**Background**

We supply machine builders, who fit small handling and assembly robots into their own cells. They need a six-axis articulated arm that stands on a table beside the work. It runs from our existing controller. We are a small-machine maker with a machining shop and a team of fitters.

**Goals**

- Carry 2.5 kg in any pose, its centre within 80 mm of the tool flange.
- Place the wrist centre at least 500 mm from the base's vertical axis, and swing at least 150° to each side.
- Turn every axis at 180°/s or more.
- Repeat a position within ±0.05 mm.
- Hold its pose when power is cut, and know its position at switch-on without homing.
- Bring at least eight signal lines and four 4 mm air lines (0.4 MPa) to the forearm, with no cable or hose outside the arm.
- Run 10,000 hours in two-shift use.

**Constraints**

- 600 arms a year.
- Manufacturing cost of €6,000 at most, without the controller.
- No single forming tool above €8,000. Fitters assemble by hand, without special machines.
- Mass of 18 kg at most, so that it can be lifted onto the bench.
- The base, with its connectors but without their plugs, fits within 250 x 200 mm.
- Bench fixing: four M8 screws on a 134 mm square, arm upright.
- Tool face to ISO 9409-1-25-4-M4.
- 200 V motor supply, 350 W total rated motor power. The controller also gives 24 V for brakes and 5 V for encoders.
- Dry indoor factory, IP40.
- The motors of waist, shoulder and elbow can be changed without taking their joints apart.

## Design

**What each joint has to hold**

1. **Links.** The upper arm is 210 mm long. The forearm is 244 mm, with its axis 51 mm above the elbow, so the stretched arm measures 210 + √(244² + 51²) = 459 mm from shoulder to wrist centre. With the shoulder over the waist axis that misses 500 mm. I set it 100 mm forward, which gives 559 mm.

2. **Loads.** The flange is 52 mm from the wrist centre. The payload's lever at the shoulder is 459 + 52 + 80 = 591 mm, or 2.5 × 9.81 × 0.591 = 14.5 N m; the links bring it to about 27. At the wrist the payload alone gives 2.5 × 9.81 × 0.132 = 3.2 N m.

| Axis | Holds, N m | Rated / peak, N m | Motor, gear | Speed |
|---|---|---|---|---|
| Waist | swing only | 19 / 57 | 80 W, 100:1 | 270°/s |
| Shoulder | 27 | 38 / 90 | 100 W, 160:1 | 200°/s |
| Elbow | 12.8 | 19 / 36 | 80 W, 100:1 | 270°/s |
| Forearm roll | 3.4 | 5 / 11 | 40 W, 100:1 | 320°/s |
| Wrist pitch | 3.4 | 3.7 / 12 | 30 W, belt 15:24, 50:1 | 320°/s |
| Flange roll | 2.0 | 2.4 / 4.8 | 20 W, 100:1 | 320°/s |

The shoulder, for example, gets 0.318 × 160 × 0.75 = 38 N m. The motors add up to 350 W.

**Accuracy without backlash**

3. **Strain wave gears on every axis.** A planetary gear with 3 arcmin of play at the shoulder lets a tool 591 mm away wander 0.5 mm. Each servo has a holding brake and an absolute encoder; a lithium cell in the base keeps the count.

4. **One cartridge pattern for the three large joints.** A turned case holds a crossed roller bearing at one end and the gear's rigid ring at the other. Servo, motor plate and cam leave backward while the joint stays whole. Waist and shoulder share gear size, motor plate and cam hub, which serves the cost aim.

5. **A larger bearing at the waist.** The shoulder's peak could tilt the waist bearing with an estimated 135 N m. The size 20 set's usual bearing takes 91, so the waist has the next one up, good for 156.

**An arm on one side**

6. **A single upper arm beside the turret.** A fork would need a second hub, just where the shoulder motor comes out. The price of one side is a tilting load: even the waist's whole 57 N m peak, passed through the shoulder bearing, stays below its 91. The arm is a closed box with 4.5 mm walls under an open cable channel.

7. **Sand-cast A356 links.** Milled from solid, the base alone starts as 193 × 164 × 158 mm of aluminium, 13.5 kg. Pressure die casting dies break the tool limit. Sand casting needs only patterns and cores, and asks for draft, 2 mm of machining stock and walls of 4 to 6 mm.

**A slim wrist**

8. **Pitch motor set back, with a belt.** On the pitch axis, the gear ends 29.5 mm from the middle plane and the 56 mm servo would reach past 85. Set 86 mm back across the forearm, it lets the belt cover end at 43. The belt comes before the 50:1 gear, which divides its errors.

9. **Built-in servos for the last three axes.** They are made to order round frameless motors, as no catalogue servo is short enough for this forearm and wrist. They cost more than catalogue servos, which I keep for the large joints.

**Lines that never leave the arm**

10. **Rolling loops at waist, shoulder and elbow.** Hollow-shaft drives would let the lines run on the axis, but the cost aim speaks against three of them. The loops lie round the gear cases instead. At the waist they roll between an acetal sleeve and liner.

11. **A hollow spindle at the forearm roll.** Ten lines pass its 25 mm bore, round a 12 mm drive shaft. Two angular contact bearings, 30 × 42 × 7, carry it. A key alone, with 0.02 mm of play at a radius of 5.3, would move a load 80 mm off the axis by 0.3 mm. So the shaft sits on a 1:10 taper. Its M4 screw at 3 N m pulls about 3.75 kN, and 3,750 × 0.15 × 0.0053 / (0.05 + 0.15) = 15 N m, above the 11 N m peak.

12. **Ribbons at the pitch axis.** The roll servo's three flat leads leave through a hollow pin and wind as a clock spring under the side cover.

**Stopping a runaway**

13. At the waist a lug meets a polyurethane sleeve on a hardened pin. At shoulder and elbow, steel rings keyed to the gear cases meet acetal buffers. At the pitch, a pin runs in a groove. Forearm roll and flange roll have software limits only. A runaway forearm roll would tear the 200 V leads and the earth wire in its spindle, which could leave the fork live. That axis must get a hard stop beyond its 185° each way; as this is more than a full turn, its room and cost have to be worked out.

**Making 600 a year**

- Six links: A356, sand-cast, milled, painted.
- Ten covers: ABS, about 2 mm thick, moulded. Every shape opens in two halves without slides, to stay inside the tool limit. Waist sleeve and liner: acetal, moulded.
- Gear cases and most motor plates: 6061-T6, turned and drilled. Pitch pulley: 7075-T6, hard anodised.
- Spindle, shafts, stop rings, output housing and tool flange: 42CrMo4, turned, blackened.
- Panels, plates, clamps and shims: laser-cut steel. Cable combs: laser-cut EPDM.
- Lead hub and clip: PA12, printed, as they are small and intricate.
- Stop block: C45, milled. Stop buffers: acetal, turned.
- Bought: servos, gear sets, bearings, seals, belt, connectors, fittings and screws.

**Assembly and service**

1. Build the three cartridges, the roll drive and the spindle on the bench.
2. Fit the elbow cartridge and the forearm roll drive into the elbow housing, then bolt on the fork and thread its leads through the spindle.
3. Hang the wrist between the cheeks, with a shim picked to preload its bearings. Add roll drive, pitch gear, motor and belt.
4. Bolt the waist cartridge into the base, add liner, sleeve with harness, and stop block.
5. Add turret, shoulder cartridge, upper arm and forearm, laying the loops and pushing in a rubber comb at each joint.
6. Plug in the trunks, connect earth and air, close the panel and covers.

The shoulder motor comes out under its cover. The elbow motor does too, once the plug plate is off. Either one takes its brake and cam along, and its joint then falls free. The service manual must therefore have the forearm propped up from the bench and strapped to its prop before the motor is loosened; this has to be tested with each motor out. The waist motor comes out downward, so the arm must first leave the bench and be strapped, as its waist then turns free.

**Check against the brief**

The model below still lacks the forearm roll's hard stop, and can't be released without it.

- Payload 2.5 kg: met for holding on every axis. Pitch is tightest, 3.4 of 3.7 N m; of this the wrist's own 0.2 could double. Full-speed cycles are to be tested.
- Reach: met, 559 mm. Swing: met, 170° each way.
- Speed: 200°/s at the slowest axis needs servos that run at 5,300 rpm. They are rated at 3,000, so their order must name that speed and its torque.
- Repeatability: to be tested.
- Holding without power: six brakes, to be tested under load. Position at switch-on: met while the cell lasts, 2.4 Ah / 0.3 mA = 8,000 hours off power, so it needs a change every 10 months.
- Lines: met, nine signals and four air lines, all inside; the air lines are rated 0.49 MPa.
- 10,000 hours: to be tested. The elbow gear is estimated at 20,000. At a steady 3.4 N m and 2,000 rpm the pitch gear gets only 7,000 × (3.7 / 3.4)³ = 9,000, so its duty must be worked out.
- Cost: not costed. Sand castings, shared cartridge parts, solid-shaft gears and simple moulds serve it. Quotes must show whether €6,000 holds.
- Tool limit: not costed; each tool needs a price.
- Mass: met. It is specified at 15 kg: my sum of the parts is 14.4, which leaves 0.6 for the harness; to be weighed.
- Base size: met, 212 × 164 mm.
- Bench and tool faces: met, four 9 mm holes on a 134 mm square and four M4 on a 25 mm circle. The M4 threads are only 5 mm deep, to be checked against the standard.
- Supply: met, 200 V and 350 W. The controller's 1.3 A at 24 V and 0.5 A at 5 V are to be confirmed.
- IP40: to be tested. The seams between links are 0.8 mm, less than the 1 mm test wire. Two 6.6 mm tooling holes in the base's floor are open and must get plugs.
- Motor change: to be tested at shoulder and elbow, with the forearm propped; met at the waist, with its condition above.
- 600 a year, fitted by hand: not shown; a trial build must give the hours and tools.

Weak spots that stay open:

- 100 N sideways at the flange bends the arm by an estimated 1.9 mm; the buyer has yet to say if that will do.
- In some poses only the controller keeps the forearm off turret and base. Its limits there must be set and tried.
- A hard crash crushes a buffer, which must then be changed, with the arm off its cartridge.

design.py (build123d, millimetres) builds the pieces and their assembly, and ends with product, the parts list, where each made piece names the folder of its shop programs. Part 1 of 5:

FILE: design.py
"""Six-axis table-top robot arm: sand-cast aluminium links, moulded covers, six servos with strain wave gears."""

import math
from functools import cache
from types import SimpleNamespace as Sizes
from typing import NamedTuple

from build123d import *


# ---------------------------------------------------------------- axes and links
SHOULDER_X, SHOULDER_Z = -100, 262
ARM_LENGTH = 210
FOREARM_LENGTH, FOREARM_RISE = 244, 51
FLANGE_REACH = 52
ARM_LEAN, FOREARM_DROOP, WRIST_DROOP = 19, 4, 26
ELBOW_BEND = 90 + ARM_LEAN + FOREARM_DROOP
# The shoulder's 240 degrees lie 33 forward of upright, as the inward-stepping arm meets the turret at 89 back, and its stop must come first
WAIST_RANGE, SHOULDER_RANGE, ELBOW_RANGE = (-170, 170), (-153, 87), (-165, 105)
TWIST_RANGE, PITCH_RANGE, ROLL_RANGE = (-185, 185), (-120, 120), (-360, 360)  # twist: the forearm's roll
OVERRUN = 2.5  # degrees from a software limit to its hard stop
BUFFER_OVERRUN = 1  # the buffers of shoulder and elbow are met sooner, which leaves them room to crush

# ---------------------------------------------------------------- shop sizes
STOCK = 2  # machining stock on castings
DRAFT, SHUT_OFF = 1.2, 3
SLOPE = math.tan(math.radians(DRAFT))
SKIN = 2  # wall of the moulded covers
COVER_FLOOR, WELL_WALL = 2.5, {2.5: 1.5, 3: 1.6}  # plastic under and round a cover screw's head
PLAY = 0.02  # taken off every spigot
SLIP = 0.04  # taken off the motor plates' wide spigots: the mean play of H7/g6
PRESS = 0.03  # interference of a dowel in its reamed hole
SEAT = 0.01  # play of a bearing ring that slides on, and interference of one that is pressed
DOWEL_PLAY = 0.05  # of a dowel that only clocks a link on its pilot
BOND = 0.03  # play for retaining compound
SEAM = 0.8  # gap between two links
SQUEEZE = 0.5  # taken off a cable where it is gripped
WINDOW_SQUEEZE = 0.3, 1.2  # taken off a comb by its cast window and by the gear case's flat: together, twice the casting's scatter
PITCH = {2: 0.4, 2.5: 0.45, 3: 0.5, 4: 0.7, 5: 0.8, 6: 1, 12: 1, 30: 1}
CLEAR = {2: 2.4, 2.5: 2.9, 3: 3.4, 4: 4.5, 5: 5.5, 6: 6.6, 8: 9}
HEAD = {2: 3.8, 2.5: 4.5, 3: 5.5, 4: 7, 5: 8.5, 6: 10}
KEY = {2: 1.5, 2.5: 2, 3: 2.5, 4: 3, 5: 4, 6: 5}
SUNK_HEAD = {2: 4.5, 3: 6.7}
WASHER = 0.5  # of an M2.5 washer
POINT = 0.3  # length of a drill's point, in diameters

# ---------------------------------------------------------------- cartridges of waist, shoulder (size 20) and elbow (size 17)
# z runs along the axis; 0 is the output face of the bearing, +x points to the flat that lets the cables pass
BEARING_DEPTH, BEARING_STEP, PILOT_DEPTH = 17, 3, 2
HUB_D, HUB_FLANGE_D, HUB_FLANGE, HUB_LENGTH, HUB_PCD, HUB_SET_Z, HUB_GAP = 14, 24, 3, 12.5, 19, 6.5, 0.5
PLATE_SPIGOT, PLATE_FLANGE, CASE_PILOT, SHIM, CUP_WASHER = 9, 2, 2.5, 0.5, 1.5
SEAL_WIDTH, INPUT_SEAL_D, OUTPUT_SEAL_WIDE, CORD = 4, 18, 7, 1.5
MOUNT_ANGLES, PLATE_ANGLES, CASE_DOWEL_ANGLE = range(55, 306, 50), (60, 120, 240, 300), 130
OUTPUT_SCREW, CUP_SCREW, RING_COUNT, PILOT_CORNER = 5, 5, 12, 0.5
STOP_RING, STOP_LUG, STOP_LUG_ANGLE, STOP_KEY, STOP_KEY_CORNER = 11, 6, 22.5, 12, 2  # the lug ends in a hollow for a buffer, this many degrees to each side
STOP_AIR, STOP_GROOVE, BUFFER_D, BUFFER_PRESS, PILOT_RIM, KEY_PLAY = 0.5, 11.8, 13, 0.08, 2.2, 0.08


def cartridge(**given):
    """A cartridge's sizes, with the heights that follow from them."""
    c = Sizes(**given)
    c.ring_front = -BEARING_DEPTH - c.cup_length
    c.ring_back = c.ring_front - c.ring_width
    c.plate_front = c.ring_back - HUB_FLANGE - HUB_GAP
    c.case_back = c.plate_front - PLATE_SPIGOT
    c.mount_z = c.case_back + CASE_PILOT
    c.plate_back = c.case_back - PLATE_FLANGE
    c.flange_front = c.mount_z + c.flange_width
    c.flat_x = c.case_d / 2 + 0.2
    c.flats = [(0, c.flat_x), *[(a, c.pilot_d / 2 + 0.2) for a in c.eased]] if c.stop else []  # direction and distance; the eased ones take the flange's corners off
    c.stop_r = (c.inner_d + OUTPUT_SEAL_WIDE + STOP_RING) / 2
    c.keys = [360 * k / c.count for k in range(1, c.count)]  # between the bearing's screws
    return c


# The size 20 set is rated 40 N m, and the size 17 set 24 (39 on average, 54 at peak). The bearings may bear tilting moments of 156, 91 and 64 N m
GEAR_20 = dict(count=8, output_pcd=34, boss_d=32, boss_bore=16, boss_pcd=24, boss=3, cup_d=51, cup_length=21.5, ring_d=70, ring_pcd=62, ring_width=7.5, room_d=54,
               flange_width=9, mount_screw=4, spigot_d=72, plate_pcd=77, pilot_d=82, eased=())
FRAME_25 = cartridge(**GEAR_20, bearing_d=85, bearing_pcd=75, bearing_screw=4, inner_d=58, gland_d=62, web=14, case_d=90, flange_d=108, mount_pcd=99, stop=False)  # the waist: a size 20 set in the next bearing up
SIZE_20 = cartridge(**GEAR_20, bearing_d=70, bearing_pcd=62, bearing_screw=3, inner_d=46, gland_d=54, web=7, case_d=76, flange_d=100, mount_pcd=90, stop=True)
SIZE_17 = cartridge(count=6, output_pcd=27, boss_d=27.2, boss_bore=10, boss_pcd=19, boss=3, cup_d=42.5, cup_length=20, ring_d=60, ring_pcd=54, ring_width=6.5, room_d=45,
                    flange_width=7, mount_screw=3, spigot_d=60.5, plate_pcd=65, pilot_d=70, eased=(-20, 20),
                    bearing_d=62, bearing_pcd=54, bearing_screw=3, inner_d=38, gland_d=46, web=7, case_d=67, flange_d=83, mount_pcd=76, stop=True)
RATIOS = {"Waist": 100, "Shoulder": 160, "Elbow": 100, "Forearm": 100, "Pitch": 50, "Roll": 100}
WAIST_OUTPUT_Z, SHOULDER_OUTPUT_Y, ELBOW_OUTPUT_Y = 160.8, -103, -80

# Servos: z = 0 is the mounting face and the shaft points to +z; lengths of motor, brake and encoder
SERVO_80 = Sizes(side=40, lengths=(48, 28, 18), pilot_d=30, pilot=2.5, shaft_d=8, shaft=25, flat=7, pcd=46, screw=4, rotor_d=21)
SERVO_100 = Sizes(**vars(SERVO_80) | {"lengths": (58, 28, 18)})
# No catalogue servo is short enough for this forearm and wrist: their three are built-in units, made for the robot round a frameless motor
SERVO_40 = Sizes(side=30, lengths=(27, 12, 8), pilot_d=11, pilot=1.5, shaft_d=4, shaft=14, flat=8.2, pcd=20, screw=2, rotor_d=19)
SERVO_30 = Sizes(side=28, lengths=(31, 15, 10), pilot_d=20, pilot=2, shaft_d=5, shaft=16, flat=11, pcd=32, screw=2.5, rotor_d=17)
SERVO_20 = Sizes(side=26, lengths=(26, 12, 8), pilot_d=11, pilot=1.5, shaft_d=4, shaft=16, flat=10.7, pcd=15, screw=2, rotor_d=16)
SERVO_EAR, MAIN_SERVOS, ROUND_SERVOS = 5, (SERVO_80, SERVO_100), (SERVO_40, SERVO_20)

# ---------------------------------------------------------------- base
FOOT, FOOT_TOP, FOOT_CORNER, FOOT_BOLTS, PAD, PAD_HEIGHT = 160, 14, 7, 134, 30, 2
SPOT_D, SPOT_DEPTH = 18, 1.5  # spot faces under the bolts' washers
BAR_SPAN, BAR_LENGTH, BAR_PROUD, BAR_TOP = 132, 16, 2, 11  # locating bars: a long one in front, and two short ones at each side
BASE_HEIGHT, BASE_WALL, BASE_FLOOR = 158, 6, 10
BASE_R_LOW, BASE_R_TOP = 80, 77.3  # drafted
TOOLING_HOLE, BASE_TOOLING, TURRET_TOOLING = 6.6, [(-61, 0), (61, 0)], [(36, -14), (36, 14)]  # in the floors
BOX_WIDTH, BOX_TOP, BOX_BACK, BOX_WALL = 100, 104, 111, 6
TOWER_R, TOWER_ROOM_R, TOWER_RING, CROWN_R = 49, 43, 11, 54.5
TOWER_TOP = WAIST_OUTPUT_Z + FRAME_25.mount_z
BOTTOM_SEAT_Z, BOTTOM_D, BOTTOM_PCD, SHEET = 4, 103, 92, 1.5
STOP_FACE_X, STOP_SEAT_Z, STOP_TOP, STOP_WIDTH, STOP_THICK, STOP_RIB = 81, 108, BASE_HEIGHT, 31, 14, 34
STOP_SCREWS, STOP_DOWELS, STOP_SINK = [(0, 117), (0, 133)], [(-9.5, 148), (9.5, 148)], 7  # y and z
STOP_PIN, BUMPER_D, BUMPER_LENGTH = (8, 26), 14, 12  # the pin stands half in the block
SLEEVE_R, SLEEVE_DOWN, SLEEVE_UP, SLEEVE_ANGLES = 61.5, 44, 40, (80, 180, 280)
LINER_R, LINER_DEPTH, LINER_FLANGE_R, LINER_EAR, LINER_SCREWS = 68.2, 88, 74, 7.4, [(75.5, -8.5), (75.5, 8.5)]
LINER_FLAT, SHELF_R, SHELF_GAP = 73, 61.6, 56  # the liner's shelf is open this many degrees to each side of the back, where the lines come up
TIE_ANGLES, TIE_Z, TIE_BAND = (52, -52), 92, (2.5, 1)  # cable ties through the sleeve's skirt
PANEL = 3  # the panel's fittings: y and z on the back of the box
PANEL_SCREWS = [(y, z) for y in (-43, 43) for z in (9.5, 96.5)]
MAIN_AT, MAIN_SCREWS, USER_AT, EARTH_AT, CELL_AT = (24, 74), 23, (30, 40), (16, 46), (-16, 31)
AIR_AT = [(6, 14), (16, 20), (-16, 20), (-6, 14)]
BOARD_AT, BOARD_SIZE, BOARD_HOLES, BOARD_THICK, STANDOFF = (-18, 66), (46, 50), (38, 42), 1.6, 8
CELL_D, CELL_LENGTH = 15, 51  # an AA cell in its sleeve

# ---------------------------------------------------------------- turret
TURRET_R, TURRET_BOTTOM, TURRET_TOP, TURRET_WALL = 78, BASE_HEIGHT + SEAM, 233, 5.5
TURRET_KNEE, TURRET_TOP_R = 190, 60  # from the knee up it draws in to the lid
DRUM_R, DRUM_ROOM_R, DRUM_NEAR, DRUM_FAR, BULKHEAD = 58, 53, -71.5, 40, 10
NECK_HALF, LUG_TIP, LUG_WIDTH = 37, -93, 10
PORTS, PORT_FACE, PORT_PAD = [(-6, 186), (12, 186)], -76, -68
LID_X, LID_R, LID_HEIGHT, LID_EDGE, LID_SCREW_R = 14, 58.5, 7, 5, 44
LID_ANGLES = (-30, 90, 210)
LID_FLAT, LID_OPENING_R = 51.5, 36  # the lid is cut back in front, at the neck
FLOOR_PAD_R, FLOOR_EDGE, TURRET_EARTH = 30, 8, (22, -18)  # the floor is a cone, from the pad over the bearing down to this thickness at the wall
FLOOR_PAD_Z = WAIST_OUTPUT_Z + FRAME_25.web + STOCK
LOOP_R, CABLE_SLOT, CABLE_SLOT_ANGLE, CABLE_SLOT_DEPTH, COMB = 64.5, 10, 25, 13, 6
THIRDS = (0, 120, 240)
SHOULDER_COVER_DEPTH, SHOULDER_COVER_SCREW_R = 30, 50

# ---------------------------------------------------------------- upper arm: z from the shoulder toward the elbow
SHOULDER_HUB = Sizes(z=0, r=58, room_r=53.5, near=DRUM_NEAR - SEAM, far=-122, cap_r=56.5, screw_r=49, drive=SIZE_20, output=SHOULDER_OUTPUT_Y, back=6, seat=-104)  # back: metal behind its web; seat: where the arm cover meets it
ELBOW_HUB = Sizes(z=ARM_LENGTH, r=45, room_r=41, near=-46.5, far=-92, cap_r=44, screw_r=37.5, drive=SIZE_17, output=ELBOW_OUTPUT_Y, back=4, seat=-69)
CAP_HEIGHT = 6
BEAM = [(33, 40, -76, -111, -98), (188, 36.5, -47, -68, -64)]  # z, half width, inner face, seat of the cover, deck under the cables
BEAM_WALL, BEAM_CORNER, BEAM_ROOT, ARM_COVER_HEIGHT, ARM_COVER_CROWN, ARM_COVER_EDGE = 4.5, 10, 5, 17.5, 6, 12
ARM_SCREW_Z, ARM_SCREW_X, ARM_SCREW_Y = 110, 30.5, -99
ARM_GATE_X, ARM_GATE_Z = 39.65, 44.5
CLAMP_Z, CLAMP_SPAN, CLAMP_BOSS, CLAMP_WIDTH, ARM_EARTH_Z = (80, 124), 44, 6, 9, 102
CABLE_WINDOW, CORE_WINDOW = 44, 32  # widths of the ways through a hub's wall
GUSSET, GUSSET_FOOT_R, GUSSET_TOP_Y, GUSSET_ROOT = 5, 81, -82, 3  # a rib on each side of the elbow's cable window: thickness, reach from the elbow axis, top and its radius at the hub
TRUNK_D, AIR_D, POWER_D, SIGNAL_D = 5, 4, 3.5, 3  # a trunk has up to 22 FEP cores of 0.65 in a screen
EARTH_D, LUG = 2.5, 0.8  # the earth wire is 1.5 mm2, finely stranded; thickness of its ring terminals
CLAMP_GAP = TRUNK_D - SQUEEZE  # the clamps grip the trunks and only guide the air tubes

# ---------------------------------------------------------------- forearm: origin on the elbow axis, the wrist toward -x
FOREARM_R, FOREARM_HALF, JOINT_X = 30.5, 26.5, -68
ELBOW_FRONT, ELBOW_BACK, ELBOW_WALL = JOINT_X + SEAM, 42, 4.5
ELBOW_ROWS = [(JOINT_X - STOCK, 81.5, 7), (-45, 81.5, 7), (-22, 81.3, 7.5), (0, 80.4, 8.5), (22, 78.7, 10), (45, 76.2, 11)]  # x, top and the radius of its corners
ELBOW_DRUM_R, ELBOW_ROOM_R, ELBOW_NEAR, ELBOW_FAR = 48.5, 44, ELBOW_HUB.near + SEAM, 28
ELBOW_RACE_R, ELBOW_BULKHEAD = 42, 8
ELBOW_COVER_DEPTH, ELBOW_COVER_EDGE, ELBOW_COVER_SCREW_R = 47.5, 30, 40
TOP_COVER_X, TOP_COVER_Z, TOP_COVER_SCREWS = -6, 71, [(x, s * 22, s * 90) for x in (3, 33) for s in (-1, 1)]  # x, y and the way each recess opens
REAR_COVER_DEPTH, REAR_COVER_EDGE, REAR_LOW, REAR_HIGH, REAR_SCREWS = 36, 14, 25.5, 76.5, [(-13, 30.5, -90), (22, 61, 0)]
# The trunks end in two blocks round the elbow's servo, on a plate under the motor cover. Their sockets are coded by their shape:
# the power plug is too high for the signal socket, and the signal plug too wide for the power socket
PLUG_SIZE, PLUG_SCREWS, PLUG_DEPTH = (28, 11), (-9, 3), 8
POWER_BLOCK = Sizes(at=(2, 28.5), toward=0, high=26, socket=(6, 21), deep=13)  # at: back and down; toward: the way its socket faces; deep: from the plate to the socket's middle
SIGNAL_BLOCK = Sizes(at=(-31.5, 2), toward=-90, high=39, socket=(7, 13), deep=21)
PLUG_PLATE_R, PLUG_PLATE_WIDTH, PLUG_PLATE_ARC, PLUG_LUGS = 34.5, 19, (55, 180), (55, 135)
WRIST_X = -FOREARM_LENGTH
CHEEK, THROAT, THROAT_CORNER, FORK_WALL, FORK_BACK_WALL, FORK_ROOM_HALF = 21, 48, 8, 5.5, 9, 17
SIDE_LENGTH, SIDE_BOW, SIDE_SKIN = 142, 8, 1.8
SIDE_HEIGHT = 7
SIDE_SCREWS = [(-27, 0, 180), *[(x, s * 26.7, s * 90) for x in (41, 125) for s in (-1, 1)]]  # from the wrist axis; the way each recess opens
BLISTER_FROM, BLISTER_FULL, BLISTER_TO, BLISTER_HALF, BLISTER_RISE = 37, 80, 131, 19.5, 6.5
BELT_TRAY, HOOD_HEIGHT, HOOD_HALF, HOOD_END = 7.5, 16.5, 16, 112  # the far cover
USER_PLATE_X, USER_PLATE_SIZE, USER_PLATE, USER_SINK = -95, (50, 37), 2.5, 1.5
USER_SCREWS, USER_SOCKET, USER_FLANGE, AIR_PITCH = (43, 30), (12, -3.5), 17, 8.5
USER_AIR = [(10 - AIR_PITCH * k, 10) for k in range(4)]  # the first tube passes 2 ahead of the head of the fork's screw
FORK_EARTH = (51, -15)  # on the near cheek, from the wrist axis

# ---------------------------------------------------------------- forearm roll: heights from the elbow axis toward the wrist
# A size 11 set drives a thin shaft, round which the lines twist on their way into the hollow spindle
SIZE_11 = Sizes(ring_d=40, ring_pcd=35, ring_width=5, ring_count=6, cup_d=28, cup_length=14.5, boss_d=17.8, boss_bore=6, boss_pcd=12, boss_count=6, boss=2.7)
TWIST_SEAT, TWIST_BULKHEAD, TWIST_BOSS_R, TWIST_NOSE_D, TWIST_CASE_D, TWIST_ROOM_D, TWIST_LIP = -1, 7, 20.5, 30, 42, 42.6, 2
TWIST_CUP_Z, TWIST_PLATE, TWIST_SCREW_START = -1, 5.5, 45
TWIST_RELIEF = 0.5  # of the motor plate, behind the cup's rim and the cam
TWIST_RING_Z = TWIST_CUP_Z - SIZE_11.cup_length
TWIST_PLATE_Z = TWIST_RING_Z - SIZE_11.ring_width
TWIST_MOTOR_Z = TWIST_PLATE_Z - TWIST_PLATE
SHAFT_D, SHAFT_END_D, SHAFT_COLLAR_D, SHAFT_BEARING_Z, SHAFT_KEY, SHAFT_KEY_DEPTH, SHAFT_WASHER = 12, 10, 22, 1, (3, 10), 1.8, (4.3, 13, 4)
SHAFT_TAPER, SHAFT_DRAW = 1 / 10, 0.5  # the taper opens from the front of the spindle's hub; the shaft ends short of that face, so that its screw draws it tight
SPINDLE_BEARING, SPINDLE_BEARING_Z, SPINDLE_SHOULDER_D, BAY_END = (30, 42, 7), 45.5, 39.5, 41
SPINDLE_FRONT = SPINDLE_BEARING_Z + 2 * SPINDLE_BEARING[2]
SPINDLE_BORE, SPINDLE_FLANGE_D, SPINDLE_FLANGE, SPINDLE_NUT, SPIDER, SPIGOT_D, SPIGOT = 25, 44.6, 6, (38, 5), 12, 30, 5
SPIDER_R, SPIDER_WINDOW, SPIDER_ARCS = 9.8, 5.2, ((32, 148), (212, 328))  # the far window takes the air tubes, and the near one the leads
RETAINER, RETAINER_POCKET, RETAINER_SCREWS, RETAINER_NIP = 2, (51, 45.6, 6), (40, 34), 0.3  # the nip is more than the two bearings' tolerance in width
CABLE_BORE, JOINT_BOLTS, JOINT_DOWEL_R = 27, (22, 30), 18.6

# ---------------------------------------------------------------- wrist pitch: heights from the middle plane outward
WRIST_R, WRIST_HALF, NOSE_R, NOSE_END = 28.5, 20.5, 22.5, 37
PITCH_BEARING, SUPPORT_BEARING, PULLEY_BEARING = (40, 50, 6), (20, 27, 4), (5, 10, 4)  # bore, outside, width
SHORT_14 = Sizes(ring_d=50, ring_pcd=44, ring_width=4.5, ring_count=6, cup_d=35.5, cup_length=6.5, boss_d=23, boss_bore=11, boss_pcd=17, boss_count=8, boss=1.5)
PITCH_FLOOR, STUB_D, STUB_FLANGE, STUB_PCD, STUB_SCREWS, STUB_DOWELS = 14.5, 36, 4, 28, (75, 105, 255, 285), (52, 232)
BEARING_FOOT, PITCH_CUP_Z = PITCH_FLOOR + 0.3, PITCH_FLOOR + STUB_FLANGE
PITCH_RING_Z = PITCH_CUP_Z + SHORT_14.cup_length
PITCH_RING_TOP = PITCH_RING_Z + SHORT_14.ring_width
CARRIER_D, CARRIER_LOBE_D, CARRIER_HALF, CARRIER_FLANGE, CARRIER_PCD, CARRIER_ANGLES = 53, 72, 27.5, 4.5, 63, (-35, 0, 35)
PITCH_SEAL, SEAL_COVER, SEAL_FLOOR = (15, 21, 3), 2, 0.5
PIN_D, PIN_FLANGE_D, PIN_FLANGE, PIN_PCD, PIN_BORE, PITCH_STOP_R = 22, 32, 2, 27, 16, 21
BELT_CENTRES, BELT_Z, BELT_WIDTH, BELT_BACK, GROOVE_WIDTH, GROOVE_DEPTH = 86, 33.6, 6, 1.2, 2, 1.25  # HTD 3M
PULLEY_TEETH, PULLEY_D, PULLEY_HUB_D, PULLEY_SEAT = 24, 22.16, 13, 29.6
PULLEY_FLAT, CAM_RING, CAM_SHORT = 5.7, (12.4, 1), 0.3  # CAM_RING: groove and thickness of a DIN 471 ring for a shaft of 13
PINION_TEETH, PINION_D, PINION_SET_Z = 15, 13.56, 30
MOTOR_PLATE_Z, MOTOR_PLATE, MOTOR_PLATE_SIZE, MOTOR_PLATE_SCREWS, TENSION = 22.5, 2.5, (42, 48), (28, 41), 3
PRELOAD_SHIM = 20.1, 21.9, CHEEK - WRIST_HALF  # bore, outside and mean thickness
# The roll servo has three potted ribbons, each of five 0.65 cores in a jacket: motor and brake, earth (0.4 mm2 in all), and encoder.
# They leave the wrist through a hub in the hollow pin, and lie on edge on the near cheek as a clock spring
RIBBON_WIDTH, RIBBON, RIBBONS = 3.7, 1.1, 3
LEAD_SEAT, LEAD_SEAT_FLOOR, LEAD_HUB_D, LEAD_CORE_D, LEAD_HUB_END = (13, 4.6), 10.5, 15, 11, 31
LEAD_HOLE, LEAD_HOLE_R, LEAD_GROOVE, LEAD_WAY = 3.6, 4.9, (4.2, 11.5), (6, 12.8)  # groove in the servo: width and floor; way in the wrist: diameter and distance
COIL_R, COIL_LINER_R, COIL_LINER, CLIP_AT = 20, 22, 0.5, (50, 14)
ROLL_BLOCK, ROLL_BLOCK_Z, ROLL_BLOCK_SCREWS = (13, 32, 13), 55, [(3.5, -10), (3.5, 4)]  # on the fork's front wall; across, high and long
ROLL_POWER, ROLL_CODE = Sizes(z=6, socket=(7, 10), entry=4), Sizes(z=-8.5, socket=(4, 12), entry=-1)  # its two sockets, which don't take each other's plugs
ROLL_ENTRY_Z, ROLL_ENTRY_DEPTH = 13.5, 4  # where their leads enter its back, above the pitch servo

# ---------------------------------------------------------------- flange roll: heights from the wrist centre toward the tool
ROLL_BEARING, ROLL_SEAL = (25, 37, 7), (4, 8, 2)
SIZE_8 = Sizes(ring_d=30, ring_pcd=25.5, ring_width=4.5, ring_count=6, cup_d=20.7, cup_length=12.5, boss_d=13, boss_bore=3, boss_pcd=9, boss=2.7)
ROLL_MOTOR_Z, ROLL_PLATE_Z, ROLL_PLATE_D, ROLL_RING_Z, ROLL_DOWEL_R, ROLL_BEARING_Z = 23.5, 26, ROLL_BEARING[1], 28.5, 16.5, 35.5
ROLL_CUP_SCREWS, ROLL_CUP_DOWELS, BELL_BORE, BELL_RING = (60, 120, 240, 300), (0, 180), 22, (24.2, 1)  # BELL_RING: groove and thickness
HOUSING_END, HOUSING_PCD, HOUSING_ANGLES, HOUSING_SINK = 47.5, 41, (-45, 0, 45, 135, 180, 225), 2.2
HOUSING_NIP = 0.2  # the housing stands off the nose, so that its screws clamp the bearing and the motor plate
FLANGE_D, FLANGE_RECESS_D, FLANGE_RECESS, FLANGE_PCD = 31.5, 16, 4.2, 25  # ISO 9409-1-25-4-M4
FLANGE_THICK, FLANGE_GAP = 9, 0.3


# ================================================================ sketches, faces and holes
def polar(r, angle):
    return (r * math.cos(math.radians(angle)), r * math.sin(math.radians(angle)))


def circle(pcd, count, start=0):
    """Points evenly spaced on a pitch circle."""
    return [polar(pcd / 2, start + 360 * k / count) for k in range(count)]


def spaced(pcd, angles):
    return [polar(pcd / 2, a) for a in angles]


def corners(width, height, centre=(0, 0)):
    return [(centre[0] + i * width / 2, centre[1] + j * height / 2) for i, j in ((1, 1), (-1, 1), (-1, -1), (1, -1))]


def outline(points, plane=Plane.XY):
    """A closed sketch through (u, v) points; a third number rounds that corner."""
    face = Face(Wire.make_polygon([(*p[:2], 0) for p in points]))
    for u, v, radius in (p for p in points if len(p) > 2):
        face = face.fillet_2d(radius, [min(face.vertices(), key=lambda c: math.hypot(c.X - u, c.Y - v))])
    return face.moved(plane.location)


def rounded(width, height, radius, centre=(0, 0), plane=Plane.XY):
    return outline([(*p, radius) for p in corners(width, height, centre)], plane)


def half_section(points):
    """(radius, z) points, to be revolved about Z."""
    return outline(points, Plane.XZ)


def tube(bore, outside, low, high):
    return half_section([(bore / 2, low), (outside / 2, low), (outside / 2, high), (bore / 2, high)])


def lug(at, toward, width, plane=Plane.XY, length=12):
    """A round-ended boss or recess that runs out from a screw toward the nearest wall."""
    half = width / 2
    edges = [Edge.make_three_point_arc((0, half), (-half, 0), (0, -half)), *Wire.make_polygon([(0, -half), (length, -half), (length, half), (0, half)], close=False).edges()]
    return Face(Wire(edges)).moved(plane.location * Location((*at, 0), toward))


def arc_slot(radius, start, end, width, plane=Plane.XY):
    with BuildSketch() as sketch:
        SlotArc(Edge.make_circle(radius, Plane.XY, start, end), width)
    return sketch.face().moved(plane.location)


def slot(length, width, centre=(0, 0)):
    with BuildSketch() as sketch:
        with Locations(centre):
            SlotCenterToCenter(length, width)
    return sketch.face()


def top(z, x=0):
    return Plane((x, 0, z), (1, 0, 0), (0, 0, 1))


def under(z):
    return Plane((0, 0, z), (1, 0, 0), (0, 0, -1))


def near(y, x=0, z=0, x_dir=(1, 0, 0)):
    return Plane((x, y, z), x_dir, (0, -1, 0))


def far(y, x=0, z=0):
    return Plane((x, y, z), (1, 0, 0), (0, 1, 0))


def behind(x, z=0):
    return Plane((x, 0, z), (0, 1, 0), (1, 0, 0))


def ahead(x, z=0, x_dir=(0, 1, 0)):
    return Plane((x, 0, z), x_dir, (-1, 0, 0))


def flipped(plane):
    return Plane(plane.origin, plane.x_dir, -plane.z_dir)


def drum(points, x=0, z=0):
    """Sketch and axis of a barrel along y, from (radius, y) points."""
    return outline(points, top(z, x)), Axis((x, 0, z), (0, 1, 0))


class Holes(NamedTuple):
    """A line of a hole table. kind: drilled, tapped, reamed, sunk (90 degrees), milled or bored (both with a flat floor)."""

    kind: str
    d: float
    depth: float
    face: Plane  # where the holes enter; its z points out of the work
    at: list = [(0, 0)]
    through: bool = False
    lead: float = 0  # lead-in chamfer
    cored: float = 0  # diameter that is open already
    corner: float = 0  # radius between the wall and a flat floor

    @property
    def drill_d(self):
        return {"tapped": self.d - PITCH.get(self.d, 0), "reamed": round(self.d - (0.2 if self.d > 3 else 0.1), 1)}.get(self.kind, self.d)

    @property
    def drill_depth(self):
        return self.depth + {"tapped": 2 * PITCH.get(self.d, 0), "reamed": 0.7}.get(self.kind, 0)

    def section(self):
        r, core = self.d / 2, self.drill_d / 2
        if self.kind == "sunk":
            return half_section([(0, 0), (r, 0), (0, -r)])
        foot = (r, -self.depth, self.corner) if self.corner else (r, -self.depth)
        wall = [(r + self.lead, 0), (r, -self.lead), foot] if self.lead else [(r, 0), foot]
        if self.through or self.kind in ("milled", "bored"):
            return half_section([(0, 0), *wall, (0, -self.depth)])
        step = [(core, -self.depth), (core, -self.drill_depth)] if core < r else []
        return half_section([(0, 0), *wall, *step, (0, -self.drill_depth - POINT * self.drill_d)])

    def places(self, lift=0, turn=0):
        """Where the screws or pins of these holes stand, lifted off the face."""
        return [self.face.location * Location((*p, lift), turn) for p in self.at]


def drill(table):
    """Cuts a hole table into the part that is being built."""
    for row in table.values():
        cutter = Solid.revolve(row.section(), 360, Axis.Z)
        add([cutter.moved(place) for place in row.places()], mode=Mode.SUBTRACT)


def through(kind, d, depth, face, at=((0, 0),), **more):
    return Holes(kind, d, depth, face, list(at), True, **more)


def clearance(screw, depth, face, at):
    return through("drilled", CLEAR[screw], depth, face, at)


def face_off(plane, width=300, height=300, centre=(0, 0)):
    """Takes the machining stock off, down to a plane."""
    extrude(outline(corners(width, height, centre), plane), STOCK + 3, plane.z_dir, mode=Mode.SUBTRACT)


def slanted(start, end, z):
    """A row between two rows, or on their line, at height z."""
    return [a + (b - a) * (z - start[0]) / (end[0] - start[0]) for a, b in zip(start, end)]


# Frames of the links as they stand, and of the drives in their links
ARM = Pos(SHOULDER_X, 0, SHOULDER_Z) * Rot(0, ARM_LEAN, 0)
FOREARM = ARM * Pos(0, 0, ARM_LENGTH) * Rot(0, -ARM_LEAN - FOREARM_DROOP, 0)
WRIST = FOREARM * Pos(WRIST_X, 0, FOREARM_RISE) * Rot(0, -WRIST_DROOP, 0)
UP = (0, 0, 1)
WAIST_DRIVE = top(WAIST_OUTPUT_Z)
SHOULDER_DRIVE = near(SHOULDER_OUTPUT_Y, SHOULDER_X, SHOULDER_Z, UP)
ELBOW_DRIVE = near(ELBOW_OUTPUT_Y)
BELT_SIDE, CABLE_SIDE = far(0, WRIST_X, FOREARM_RISE), near(0, WRIST_X, FOREARM_RISE)
TWIST_DRIVE, ROLL_DRIVE = ahead(0, FOREARM_RISE, UP), ahead(0, x_dir=UP)


def mount_holes(c, drive, thickness):
    """Where a casting takes a cartridge: pilot, dowel and six threads. Servo, motor plate and cam come out backward through the pilot."""
    seat = drive.offset(c.mount_z)
    return {
        "pilot": through("bored", c.pilot_d, thickness, seat, lead=0.5, cored=c.pilot_d - 2 * STOCK),
        "mount": through("tapped", c.mount_screw, thickness, seat, spaced(c.mount_pcd, MOUNT_ANGLES)),
        "case dowel": Holes("reamed", 3, 5.5, seat, spaced(c.mount_pcd, [CASE_DOWEL_ANGLE])),
    }


def race_holes(r, rim, depth, opening):
    """The wall on which a joint's cable loops roll, milled smooth, and the face at its foot."""
    return {
        "race": Holes("milled", 2 * r, depth - STOCK - 0.5, rim, lead=0.5, cored=2 * (r - STOCK)),
        "seat": Holes("milled", 2 * r, STOCK + 0.5, rim.offset(STOCK + 0.5 - depth), cored=opening),
    }


def output_holes(c, drive, back=STOCK):
    """Where a link sits on a cartridge's inner ring: pilot, dowel and bolt circle. Each head has its own counterbore, which leaves the web whole."""
    floor, bolts = flipped(drive), circle(c.output_pcd, c.count, 180 / c.count)
    return {
        "pilot": Holes("bored", c.inner_d, PILOT_DEPTH, floor.offset(PILOT_DEPTH), lead=0.5, corner=PILOT_CORNER),
        "bolts": clearance(OUTPUT_SCREW, c.web + back + 0.5, floor, bolts),
        "dowel": Holes("reamed", 3 + DOWEL_PLAY, 5.5, floor, [(c.output_pcd / 2, 0)]),
        "heads": Holes("milled", HEAD[OUTPUT_SCREW] + 1, back, drive.offset(c.web + back), bolts),
    }


# ================================================================ castings: skin, less room, then machined
@cache
def base_skin():
    half, back = BOX_WIDTH / 2 + 1.5, BOX_BACK + STOCK + 2  # at the parting, from which the box draws in
    with BuildPart() as flare:
        revolve(half_section([(0, FOOT_TOP - 1), (BASE_R_LOW + 8, FOOT_TOP - 1), (BASE_R_LOW + 8, FOOT_TOP), (BASE_R_LOW, FOOT_TOP, 6), (BASE_R_TOP, BASE_HEIGHT + STOCK), (0, BASE_HEIGHT + STOCK)]))
        extrude(rounded(FOOT + 1, FOOT + 1, FOOT_CORNER, plane=top(PAD_HEIGHT)), 20, taper=DRAFT, mode=Mode.INTERSECT)
    with BuildPart() as base:
        extrude(rounded(FOOT + 1, FOOT + 1, FOOT_CORNER, plane=top(PAD_HEIGHT)), FOOT_TOP - PAD_HEIGHT, taper=DRAFT)
        add(flare.part)
        revolve(half_section([(0, FOOT_TOP), (BASE_R_LOW, FOOT_TOP), (BASE_R_TOP, BASE_HEIGHT + STOCK), (0, BASE_HEIGHT + STOCK)]))
        for centre in corners(FOOT - PAD, FOOT - PAD):
            extrude(rounded(PAD, PAD, FOOT_CORNER, centre, under(PAD_HEIGHT)), PAD_HEIGHT + STOCK, taper=3)
        extrude(rounded(8, BAR_SPAN, 2, (4 - FOOT / 2 - BAR_PROUD, 0), top(PAD_HEIGHT)), BAR_TOP - PAD_HEIGHT, taper=DRAFT)
        for centre in corners(BAR_SPAN - BAR_LENGTH, FOOT + 2 * BAR_PROUD - 8):
            extrude(rounded(BAR_LENGTH, 8, 2, centre, top(PAD_HEIGHT)), BAR_TOP - PAD_HEIGHT, taper=DRAFT)
        with BuildPart() as box:
            extrude(outline([(40, -half), (back, -half), (back, half), (40, half)], top(PAD_HEIGHT)), BOX_TOP - PAD_HEIGHT, taper=DRAFT)
            fillet(box.edges().group_by(Axis.Z)[-1].filter_by(Axis.X), 3)
        fillet([e for e in base.edges(Select.NEW) if e.center().Z > 2 * FOOT_TOP], 3)
        extrude(rounded(18, STOP_RIB, 3, (STOP_FACE_X + STOCK + 1 - 9, 0), top(BOX_TOP - 1)), BASE_HEIGHT + STOCK - BOX_TOP + 1, taper=DRAFT)  # rib for the stop block
    return base.part


BOX_OPENING = (BOX_WIDTH - 2 * BOX_WALL, BOX_TOP - BASE_FLOOR - BOX_WALL, 14, (0, (BOX_TOP - BOX_WALL + BASE_FLOOR) / 2))


@cache
def base_room():
    """Cable room round the tower, motor room in it, and the connector box."""
    crown, lip = TOWER_TOP + STOCK, FRAME_25.pilot_d / 2 - STOCK
    with BuildPart() as room:
        revolve(half_section([(0, -STOCK), (TOWER_ROOM_R, -STOCK), (TOWER_ROOM_R, TOWER_TOP - TOWER_RING, 3), (lip, TOWER_TOP - TOWER_RING), (lip, crown), (CROWN_R, crown),
                              (CROWN_R, TOWER_TOP - TOWER_RING), (TOWER_R, TOWER_TOP - TOWER_RING - 6, 5), (TOWER_R, BASE_FLOOR, 3), (BASE_R_LOW - BASE_WALL, BASE_FLOOR, 3),
                              (BASE_R_TOP - BASE_WALL, BASE_HEIGHT + STOCK + 1), (0, BASE_HEIGHT + STOCK + 1)]))
        extrude(rounded(*BOX_OPENING, behind(CROWN_R + 1)), BOX_BACK + STOCK + 2 - CROWN_R)
        extrude(rounded(36, 56, 10, (0, 44), behind(TOWER_ROOM_R - 10)), 20)
    return room.part


BASE_HOLES = {
    "tooling": through("drilled", TOOLING_HOLE, BASE_FLOOR, under(0), BASE_TOOLING),
    "bolts": clearance(8, FOOT_TOP, under(0), corners(FOOT_BOLTS, FOOT_BOLTS)),
    "spot faces": Holes("milled", SPOT_D, SPOT_DEPTH, top(FOOT_TOP), corners(FOOT_BOLTS, FOOT_BOLTS)),
    "dowels": Holes("reamed", 6, 8, under(0), [(-73, 56), (73, -56)]),
    "bottom seat": Holes("milled", BOTTOM_D + 1, BOTTOM_SEAT_Z - 1, under(1), cored=2 * TOWER_ROOM_R),
    "bottom": Holes("tapped", 3, 6, under(BOTTOM_SEAT_Z), circle(BOTTOM_PCD, 4, 45)),
    **mount_holes(FRAME_25, WAIST_DRIVE, TOWER_RING + 0.5)
    | {"seat": Holes("milled", 2 * CROWN_R + 4, STOCK + 0.5, top(TOWER_TOP + STOCK + 0.5), cored=FRAME_25.pilot_d - 2 * STOCK),
       "mount": Holes("tapped", 4, 8.5, top(TOWER_TOP), spaced(FRAME_25.mount_pcd, MOUNT_ANGLES))},
    "liner seat": Holes("milled", 2 * LINER_FLANGE_R + 0.6, SKIN, top(BASE_HEIGHT), cored=2 * (BASE_R_TOP - BASE_WALL) - 2),
    "liner ears": Holes("milled", LINER_EAR + 0.6, SKIN, top(BASE_HEIGHT), LINER_SCREWS),
    "liner": Holes("tapped", 2, 5, top(BASE_HEIGHT - SKIN), LINER_SCREWS),
    "panel": Holes("tapped", 3, 7, behind(BOX_BACK), PANEL_SCREWS),
    "stop": through("tapped", 6, 11, behind(STOP_FACE_X), STOP_SCREWS),
    "stop dowels": through("reamed", 6 - PRESS, 11, behind(STOP_FACE_X), STOP_DOWELS),
}


def make_base():
    with BuildPart() as base:
        add(base_skin())
        add(base_room(), mode=Mode.SUBTRACT)
        face_off(under(0))
        face_off(top(BASE_HEIGHT))
        face_off(behind(BOX_BACK))
        face_off(behind(STOP_FACE_X), 60, 60, (0, STOP_SEAT_Z + 30))
        drill(BASE_HOLES)
    return base.part


def ridged(low, high, half):
    """Seen along x: top and bottom fall away from the parting at y = 0."""
    side = [(half, low + half * SLOPE), (half, high - half * SLOPE)]
    return outline([(0, low), *side, (0, high), *[(-y, z) for y, z in reversed(side)]], Plane.YZ)


def turret_ring(z, inset):
    """A level section above the knee: smaller and further back, by the square of its height."""
    share = ((z + inset / 2 - TURRET_KNEE) / (TURRET_TOP - TURRET_KNEE)) ** 2
    return Face(Wire.make_circle(TURRET_R - inset - (TURRET_R - TURRET_TOP_R) * share, top(z, LID_X * share)))


def turret_barrel(inset, low, high):
    """Upright at the foot and drawing in to the lid; inside, its floor rises to the pad."""
    r, knee = TURRET_R - inset, TURRET_KNEE - inset / 2
    floor = [(0, FLOOR_PAD_Z), (FLOOR_PAD_R, FLOOR_PAD_Z, 20), (r, low, 3)] if inset else [(0, low), (r, low)]
    with BuildPart() as barrel:
        revolve(half_section([*floor, (r, knee), (0, knee)]))
        loft([turret_ring(knee + (high - knee) * k / 4, inset) for k in range(5)])
        if not inset:
            extrude(ridged(low + 0.1, high - 0.1, r + 2), 100, both=True, mode=Mode.INTERSECT)
    return barrel.part


def neck_profile(inset):
    return [(-45, 170 + 2 * inset), (-76 + inset, 176 + inset, 10), (-116 + inset, 209 + inset, 10), (SHOULDER_X, SHOULDER_Z + 10), (-44 - inset, SHOULDER_Z + 10, 10), (-39.5 - inset, 215)]


@cache
def turret_skin():
    with BuildPart() as neck:
        extrude(outline(neck_profile(0), Plane.XZ), NECK_HALF, both=True, taper=DRAFT)
        fillet(neck.edges().group_by(Axis.Y)[0] + neck.edges().group_by(Axis.Y)[-1], 6)
    with BuildPart() as turret:
        add(turret_barrel(0, TURRET_BOTTOM - STOCK - 1.5, TURRET_TOP + STOCK + 1))
        revolve(*drum([(0, DRUM_NEAR - STOCK), (DRUM_R - 0.5, DRUM_NEAR - STOCK), (DRUM_R + 0.9, 0), (DRUM_R, DRUM_FAR + STOCK), (0, DRUM_FAR + STOCK)], SHOULDER_X, SHOULDER_Z))
        add(neck.part)
        extrude(outline([(-70, TURRET_BOTTOM - STOCK), (LUG_TIP, TURRET_BOTTOM - STOCK), (LUG_TIP, 200), (-70, 200)], Plane.XZ), LUG_WIDTH / 2, both=True, taper=3)
    return turret.part


@cache
def turret_room():
    """One room from the waist to the shoulder motor, with the bulkhead that carries the cartridge."""
    seat, lip = SHOULDER_OUTPUT_Y - SIZE_20.mount_z, SIZE_20.pilot_d / 2 - STOCK
    with BuildPart() as room:
        revolve(*drum([(0, DRUM_NEAR - STOCK - 1), (DRUM_ROOM_R - STOCK, DRUM_NEAR - STOCK - 1), (DRUM_ROOM_R - STOCK, seat - STOCK, 2), (lip, seat - STOCK), (lip, seat + BULKHEAD), (DRUM_ROOM_R, seat + BULKHEAD, 3),
                       (DRUM_ROOM_R, DRUM_FAR + STOCK + 1), (0, DRUM_FAR + STOCK + 1)], SHOULDER_X, SHOULDER_Z))
        extrude(cable_window(SIZE_20, SHOULDER_WINDOW_R, SHOULDER_DRIVE.offset(SIZE_20.mount_z + STOCK + 3)), -BULKHEAD - STOCK - 7)
        for a in THIRDS:
            extrude(lug(polar(SHOULDER_COVER_SCREW_R, a), a, 10, far(DRUM_FAR - 12, SHOULDER_X, SHOULDER_Z)), 20, (0, 1, 0), mode=Mode.SUBTRACT)
        add(turret_barrel(TURRET_WALL, TURRET_BOTTOM + FLOOR_EDGE, TURRET_TOP - TURRET_WALL))
        for x, z in PORTS:
            revolve(*drum([(0, PORT_PAD), (6.5, PORT_PAD), (7.5, PORT_FACE), (0, PORT_FACE)], x, z), mode=Mode.SUBTRACT)
        extrude(outline(neck_profile(TURRET_WALL), Plane.XZ), NECK_HALF - TURRET_WALL - 1, both=True)
        with Locations((*TURRET_EARTH, FLOOR_PAD_Z - 2)):
            Cylinder(4.5, 9, mode=Mode.SUBTRACT)
        with Locations((LID_X, 0, TURRET_TOP - 4)):
            Cylinder(LID_OPENING_R - STOCK, 20)
    return room.part


SHOULDER_WINDOW_R, ELBOW_WINDOW_R, WINDOW_ANGLE = DRUM_ROOM_R - 0.5, ELBOW_ROOM_R - 0.5, 35


def cable_window(c, radius, plane=Plane.XY, grow=0):
    """The gap in a bulkhead behind a cartridge's flat; it narrows toward the axis, so that its comb sits in it like a keystone."""
    radius, back = radius + grow, c.pilot_d / 4
    x, y = polar(radius, WINDOW_ANGLE + math.degrees(grow / radius))
    edges = [Edge.make_three_point_arc((x, -y), (radius, 0), (x, y)), *Wire.make_polygon([(x, y), (back, y * back / x), (back, -y * back / x), (x, -y)], close=False).edges()]
    return Face(Wire(edges)).moved(plane.location)

TURRET_HOLES = {
    **{f"waist {name}": row for name, row in output_holes(FRAME_25, WAIST_DRIVE).items()},
    **race_holes(DRUM_ROOM_R, near(DRUM_NEAR, SHOULDER_X, SHOULDER_Z), SHOULDER_OUTPUT_Y - SIZE_20.mount_z - DRUM_NEAR, SIZE_20.pilot_d - 2 * STOCK),
    **mount_holes(SIZE_20, SHOULDER_DRIVE, BULKHEAD + 0.5),
    "tooling": through("drilled", TOOLING_HOLE, FLOOR_PAD_Z - TURRET_BOTTOM, under(TURRET_BOTTOM), TURRET_TOOLING),
    "earth face": Holes("milled", 10, 2, top(FLOOR_PAD_Z + 3), [TURRET_EARTH]),
    "earth": Holes("tapped", 4, 6.5, top(FLOOR_PAD_Z + 1), [TURRET_EARTH]),
    "opening": through("milled", 2 * LID_OPENING_R, 7.5, top(TURRET_TOP, LID_X), cored=2 * (LID_OPENING_R - STOCK)),
    "lid": through("tapped", 3, 6.5, top(TURRET_TOP, LID_X), spaced(2 * LID_SCREW_R, LID_ANGLES)),
    "rim": Holes("milled", 2 * DRUM_R + 4, STOCK + 0.5, near(DRUM_NEAR - STOCK - 0.5, SHOULDER_X, SHOULDER_Z), cored=2 * (DRUM_ROOM_R - STOCK) - 2),
    "cover seat": Holes("milled", 2 * DRUM_R + 1, 20, far(DRUM_FAR + 20, SHOULDER_X, SHOULDER_Z), cored=2 * DRUM_ROOM_R - 20),
    "cover": Holes("tapped", 3, 7, far(DRUM_FAR, SHOULDER_X, SHOULDER_Z), spaced(2 * SHOULDER_COVER_SCREW_R, THIRDS)),
    "port faces": Holes("milled", 8, STOCK, near(PORT_FACE - STOCK), PORTS),
    "ports": through("tapped", 6, PORT_PAD - PORT_FACE + 0.5, near(PORT_FACE), PORTS),
}


def make_turret():
    """Its floor carries the whole arm's tilting moment: 135 N m puts under 30 MPa in the cone, and 45 in the pilot's rounded corner."""
    with BuildPart() as turret:
        add(turret_skin())
        add(turret_room(), mode=Mode.SUBTRACT)
        face_off(under(TURRET_BOTTOM))
        face_off(top(TURRET_TOP), 140, 140, (LID_X - LID_FLAT - 1 + 70, 0))
        extrude(arc_slot(LOOP_R, -CABLE_SLOT_ANGLE, CABLE_SLOT_ANGLE, CABLE_SLOT, top(TURRET_BOTTOM)), CABLE_SLOT_DEPTH, UP, mode=Mode.SUBTRACT)
        drill(TURRET_HOLES)
    return turret.part


def beam_section(z):
    """Across the upper arm; its inner face falls away from the parting."""
    _, half, inner, seat, _ = slanted(*BEAM, z)
    return outline([(half, inner - half * SLOPE, BEAM_CORNER), (0, inner), (-half, inner - half * SLOPE, BEAM_CORNER), (-half, seat), (half, seat)], top(z))


def box_section(z, width=None):
    """Across the closed room between the arm's inner face and its deck, or across a way into it."""
    _, half, inner, _, deck = slanted(*BEAM, z)
    inner, deck, half = inner - half * SLOPE - BEAM_WALL, deck + BEAM_WALL, width / 2 if width else half - BEAM_WALL
    return outline([(half, inner, 4.5), (-half, inner, 4.5), (-half, deck, 2), (half, deck, 2)], top(z))


def channel_section(z):
    """Across the cable channel, from the deck to well beyond the cover's seat."""
    _, half, _, seat, deck = slanted(*BEAM, z)
    half -= BEAM_WALL
    return outline([(half, deck, 2), (-half, deck, 2), (-half, seat - 12), (0, seat - 13), (half, seat - 12)], top(z))


def hub_barrel(hub):
    """A hub with its stock, which thins toward the rim for draft."""
    return drum([(0, hub.near + STOCK + 2), (hub.r, hub.near + STOCK - 0.5), (hub.r, hub.far - STOCK + 0.5), (0, hub.far - STOCK - 2)], 0, hub.z)


def hub_drive(hub):
    return near(hub.output, 0, hub.z, UP)


@cache
def arm_gussets():
    """Two ribs under the cover, which lead the arm's sideways bending from the deck past the cable window into the elbow hub's web."""
    hub, foot = ELBOW_HUB, deck_y(ARM_LENGTH - GUSSET_FOOT_R)
    wall, head, sill = hub.r - 0.5, GUSSET_TOP_Y - 2 * GUSSET_ROOT, deck_y(ARM_LENGTH - hub.r) + 1
    with BuildPart() as ribs:
        revolve(*drum([(wall - 1, sill), (wall - 1, head), (wall, head), (wall, GUSSET_TOP_Y, GUSSET_ROOT), (GUSSET_FOOT_R, foot + 1), (GUSSET_FOOT_R, foot + 2)], 0, hub.z))
        extrude(outline(corners(GUSSET, GUSSET_FOOT_R, ((CABLE_WINDOW + GUSSET) / 2, hub.z - GUSSET_FOOT_R / 2)), near(0)), -head, mode=Mode.INTERSECT)
        mirror(about=Plane.YZ)
    return ribs.part


def beam_roots(part):
    """The inside corners between the beam and the hub that was added last."""
    return [e for e in part.edges(Select.NEW) if arm_seat().to_local_coords(e @ 0.5).Z < -1]


def shoulder_blend():
    """The beam's root radius at the shoulder hub; it runs out short of the rim, to stay clear of the drum."""
    hub = SHOULDER_HUB
    with BuildPart() as blend:
        loft([beam_section(row[0]) for row in BEAM])
        revolve(*drum([(0, hub.near + 3 * BEAM_ROOT), (hub.r, hub.near + 3 * BEAM_ROOT), (hub.r, hub.far), (0, hub.far)]))
        fillet(beam_roots(blend), BEAM_ROOT)
        split(bisect_by=near(hub.near - SEAM))
    return blend.part


@cache
def arm_skin():
    with BuildPart() as arm:
        loft([beam_section(row[0]) for row in BEAM])
        for hub in (SHOULDER_HUB, ELBOW_HUB):
            revolve(*hub_barrel(hub))
        fillet(beam_roots(arm), BEAM_ROOT)
        add(shoulder_blend())
        add(arm_gussets())
    return arm.part


def arm_seat():
    """The plane on which the arm cover lies; its z points outward."""
    (z0, _, _, y0, _), (z1, _, _, y1, _) = BEAM
    return Plane((0, y0, z0), (1, 0, 0), (0, z0 - z1, y1 - y0))


def between_hubs(section):
    with BuildPart() as room:
        loft([section(row[0]) for row in BEAM])
        for hub in (SHOULDER_HUB, ELBOW_HUB):
            revolve(*drum([(0, -30), (hub.r, -30), (hub.r, -140), (0, -140)], 0, hub.z), mode=Mode.SUBTRACT)
    return room.part


@cache
def arm_channel():
    """The cable channel, open toward the cover."""
    return between_hubs(channel_section)


def deck_y(z):
    return slanted(*BEAM, z)[4]


def clamp_face(z):
    return near(round(deck_y(z) - CLAMP_BOSS), 0, z)


def hub_rim(hub):
    """Radius of the rim round a hub's pilot; outside it the floor is milled down, to clear the stop ring and the cables."""
    return hub.drive.inner_d / 2 + PILOT_RIM


@cache
def arm_room():
    """Cable rooms round the gear cases, the closed box and the channel that join them, and the rooms under the caps."""
    with BuildPart() as room:
        add(arm_channel())
        add(arm_gussets(), mode=Mode.SUBTRACT)
        for z, way in [*[(z, way) for z in CLAMP_Z for way in (0, 180)], (ARM_EARTH_Z, 180)]:
            extrude(lug(polar(CLAMP_SPAN / 2, way), way, CLAMP_WIDTH, clamp_face(z).offset(0.6), 15), 16, (0, 1, 0), mode=Mode.SUBTRACT)
        for x, z in ARM_SCREWS:
            extrude(lug((x, z), 0 if x > 0 else 180, 9.5, near(ARM_SPOT_Y - 4)), 16, (0, 1, 0), mode=Mode.SUBTRACT)
        for z in CLAMP_Z:
            extrude(outline(corners(CLAMP_SPAN, CLAMP_WIDTH - 2), clamp_face(z).offset(1.6 - CLAMP_GAP)), 12, (0, 1, 0), mode=Mode.SUBTRACT)  # rib under the clamp
        add(between_hubs(box_section))
        loft([box_section(row[0], CORE_WINDOW) for row in BEAM])
        for hub, way in ((SHOULDER_HUB, 1), (ELBOW_HUB, -1)):
            boss_r, race_r, floor, back = hub_rim(hub) + STOCK, hub.room_r - STOCK, hub.output - STOP_AIR + STOCK, hub.output - hub.drive.web - hub.back
            revolve(*drum([(0, hub.near + 5), (race_r, hub.near + 5), (race_r, floor, 1.5), (boss_r, floor), (boss_r - 0.5, floor + 2), (0, floor + 2)], 0, hub.z))
            ends = [hub.z + way * r for r in (math.sqrt(race_r**2 - CABLE_WINDOW**2 / 4) - 1, hub.r + 1.5)]
            sills, roof = [max(deck_y(ends[0]) + 1, deck_y(ends[1])), deck_y(ends[1]) - 0.2], hub.output - STOP_AIR - 0.5
            loft([rounded(CABLE_WINDOW, sill - roof, 3, (0, (sill + roof) / 2), top(z)) for z, sill in zip(ends, sills)])
            with BuildPart():
                revolve(*drum([(0, back), (hub.room_r, back, 1.5), (hub.room_r, hub.far - 5), (0, hub.far - 5)], 0, hub.z))
                for a in THIRDS:
                    extrude(lug(polar(hub.screw_r, a), a, 9, near(back + 1, 0, hub.z, UP)), 25, (0, -1, 0), mode=Mode.SUBTRACT)
    return room.part


def hub_floor(hub):
    return flipped(hub_drive(hub)).offset(-STOP_AIR)


# The arcs in which the stop rings' lugs run, from buffer to buffer, as seen from the cartridge. The shoulder's peak and weight, 3.6 kN, press 60 MPa on a buffer;
# a harder blow crushes it, at about 8 kN, and it is then changed
STOP_REACH = BUFFER_OVERRUN + STOP_LUG_ANGLE
SHOULDER_HUB.arc, ELBOW_HUB.arc = (-SHOULDER_RANGE[1] - STOP_REACH, -SHOULDER_RANGE[0] + STOP_REACH), (180 + ELBOW_RANGE[0] - STOP_REACH, 180 + ELBOW_RANGE[1] + STOP_REACH)


def hub_holes(hub):
    return output_holes(hub.drive, hub_drive(hub), hub.back) | race_holes(hub.room_r, far(hub.near, 0, hub.z), hub.near - hub.output - PILOT_DEPTH, 0) | {
        "inner rim": Holes("milled", 2 * hub.r + 1, STOCK + 3, far(hub.near + STOCK + 3, 0, hub.z), cored=2 * (hub.room_r - STOCK) - 2),
        "outer rim": Holes("milled", 2 * hub.r + 1, STOCK + 1, near(hub.far - STOCK - 1, 0, hub.z), cored=2 * hub.screw_r - 11),
        "cap": Holes("tapped", 3, 6.5, near(hub.far, 0, hub.z, UP), spaced(2 * hub.screw_r, THIRDS)),
        "buffers": Holes("milled", BUFFER_D, STOP_LUG, hub_floor(hub), spaced(2 * hub.drive.stop_r, hub.arc)),
    }


ARM_SCREWS = [(-ARM_SCREW_X, ARM_SCREW_Z), (ARM_SCREW_X, ARM_SCREW_Z)]
ARM_SPOT_Y = -88
ARM_HOLES = {
    **{f"shoulder {name}": row for name, row in hub_holes(SHOULDER_HUB).items()},
    **{f"elbow {name}": row for name, row in hub_holes(ELBOW_HUB).items()},
    "cover spots": Holes("milled", 8, 3.5, near(ARM_SPOT_Y - 3.5), ARM_SCREWS),
    "cover": Holes("tapped", 3, 7, near(ARM_SPOT_Y), ARM_SCREWS),
    **{f"clamp faces {z}": Holes("milled", 10, 1.5, clamp_face(z).offset(1.5), spaced(CLAMP_SPAN, (0, 180))) for z in CLAMP_Z},
    **{f"clamp {z}": Holes("tapped", 3, 5.5, clamp_face(z), spaced(CLAMP_SPAN, (0, 180))) for z in CLAMP_Z},
    "earth face": Holes("milled", 10, 1.5, clamp_face(ARM_EARTH_Z).offset(1.5), [(-CLAMP_SPAN / 2, 0)]),
    "earth": Holes("tapped", 4, 6.5, clamp_face(ARM_EARTH_Z), [(-CLAMP_SPAN / 2, 0)]),
}
CLAMP_LAND = (CLAMP_SPAN - CLAMP_WIDTH - 0.6, 14, 3.2)  # milled on each rib, CLAMP_GAP under the clamp


def make_upper_arm():
    """A closed box under the cable channel, blended into both hubs and ribbed at the elbow's."""
    with BuildPart() as arm:
        add(arm_skin())
        add(arm_room(), mode=Mode.SUBTRACT)
        drill(ARM_HOLES)
        for hub in (SHOULDER_HUB, ELBOW_HUB):
            floor, face = hub.output - STOP_AIR, hub.output + PILOT_DEPTH
            revolve(*drum([(hub_rim(hub), floor), (hub.room_r, floor), (hub.room_r, face), (hub_rim(hub), face)], 0, hub.z), mode=Mode.SUBTRACT)
            extrude(arc_slot(hub.drive.stop_r, *hub.arc, STOP_GROOVE, hub_floor(hub)), STOP_LUG, (0, -1, 0), mode=Mode.SUBTRACT)
        for z in CLAMP_Z:
            extrude(rounded(*CLAMP_LAND, plane=clamp_face(z)), CLAMP_GAP, (0, 1, 0), mode=Mode.SUBTRACT)
    return arm.part


FOREARM_LOW, FOREARM_HIGH = FOREARM_RISE - FOREARM_R, FOREARM_RISE + FOREARM_R


def elbow_section(x, high, corner, inset=0):
    """Across the elbow housing; top and bottom fall away from the parting."""
    low = FOREARM_LOW + (REAR_LOW - FOREARM_LOW) * (max(x, 0) / ELBOW_BACK) ** 2 + inset
    half, high, fall, corner, foot = FOREARM_HALF - inset, high - inset, FOREARM_HALF * SLOPE, corner - inset, 7 - inset
    return outline([(0, low), (half, low + fall, foot), (half, high - fall, corner), (0, high), (-half, high - fall, corner), (-half, low + fall, foot)], behind(x))


@cache
def elbow_box(inset):
    """The housing's long body, with its top cover."""
    with BuildPart() as box:
        loft([elbow_section(*row, inset) for row in ELBOW_ROWS])
    return box.part


def drafted(points, half=33):
    """Runs an (x, z) outline out to both sides of the parting, drawing in."""
    return extrude(outline(points, Plane.XZ), half, both=True, taper=DRAFT, mode=Mode.PRIVATE)


@cache
def elbow_skin():
    front, back, step, seat = ELBOW_FRONT - STOCK - 0.5, ELBOW_BACK + STOCK + 0.5, TOP_COVER_X + STOCK, TOP_COVER_Z + STOCK + 0.5
    with BuildPart() as housing:
        add(elbow_box(0))
        add(drafted([(front, 0), (back, 0), (back, seat), (step, seat), (step, 100), (front, 100)]), mode=Mode.INTERSECT)
        revolve(*drum([(0, ELBOW_NEAR - STOCK), (ELBOW_HUB.r - 0.1, ELBOW_NEAR - STOCK), (ELBOW_DRUM_R - 0.5, -22, 400), (ELBOW_DRUM_R, 0), (ELBOW_DRUM_R - 0.6, ELBOW_FAR + STOCK), (0, ELBOW_FAR + STOCK)]))
        fillet(housing.edges(Select.NEW), 2.5)
    return housing.part


TOP_OPENING = (-TWIST_SEAT + STOCK, FOREARM_HALF - ELBOW_WALL - 1)  # where it begins, and its half width
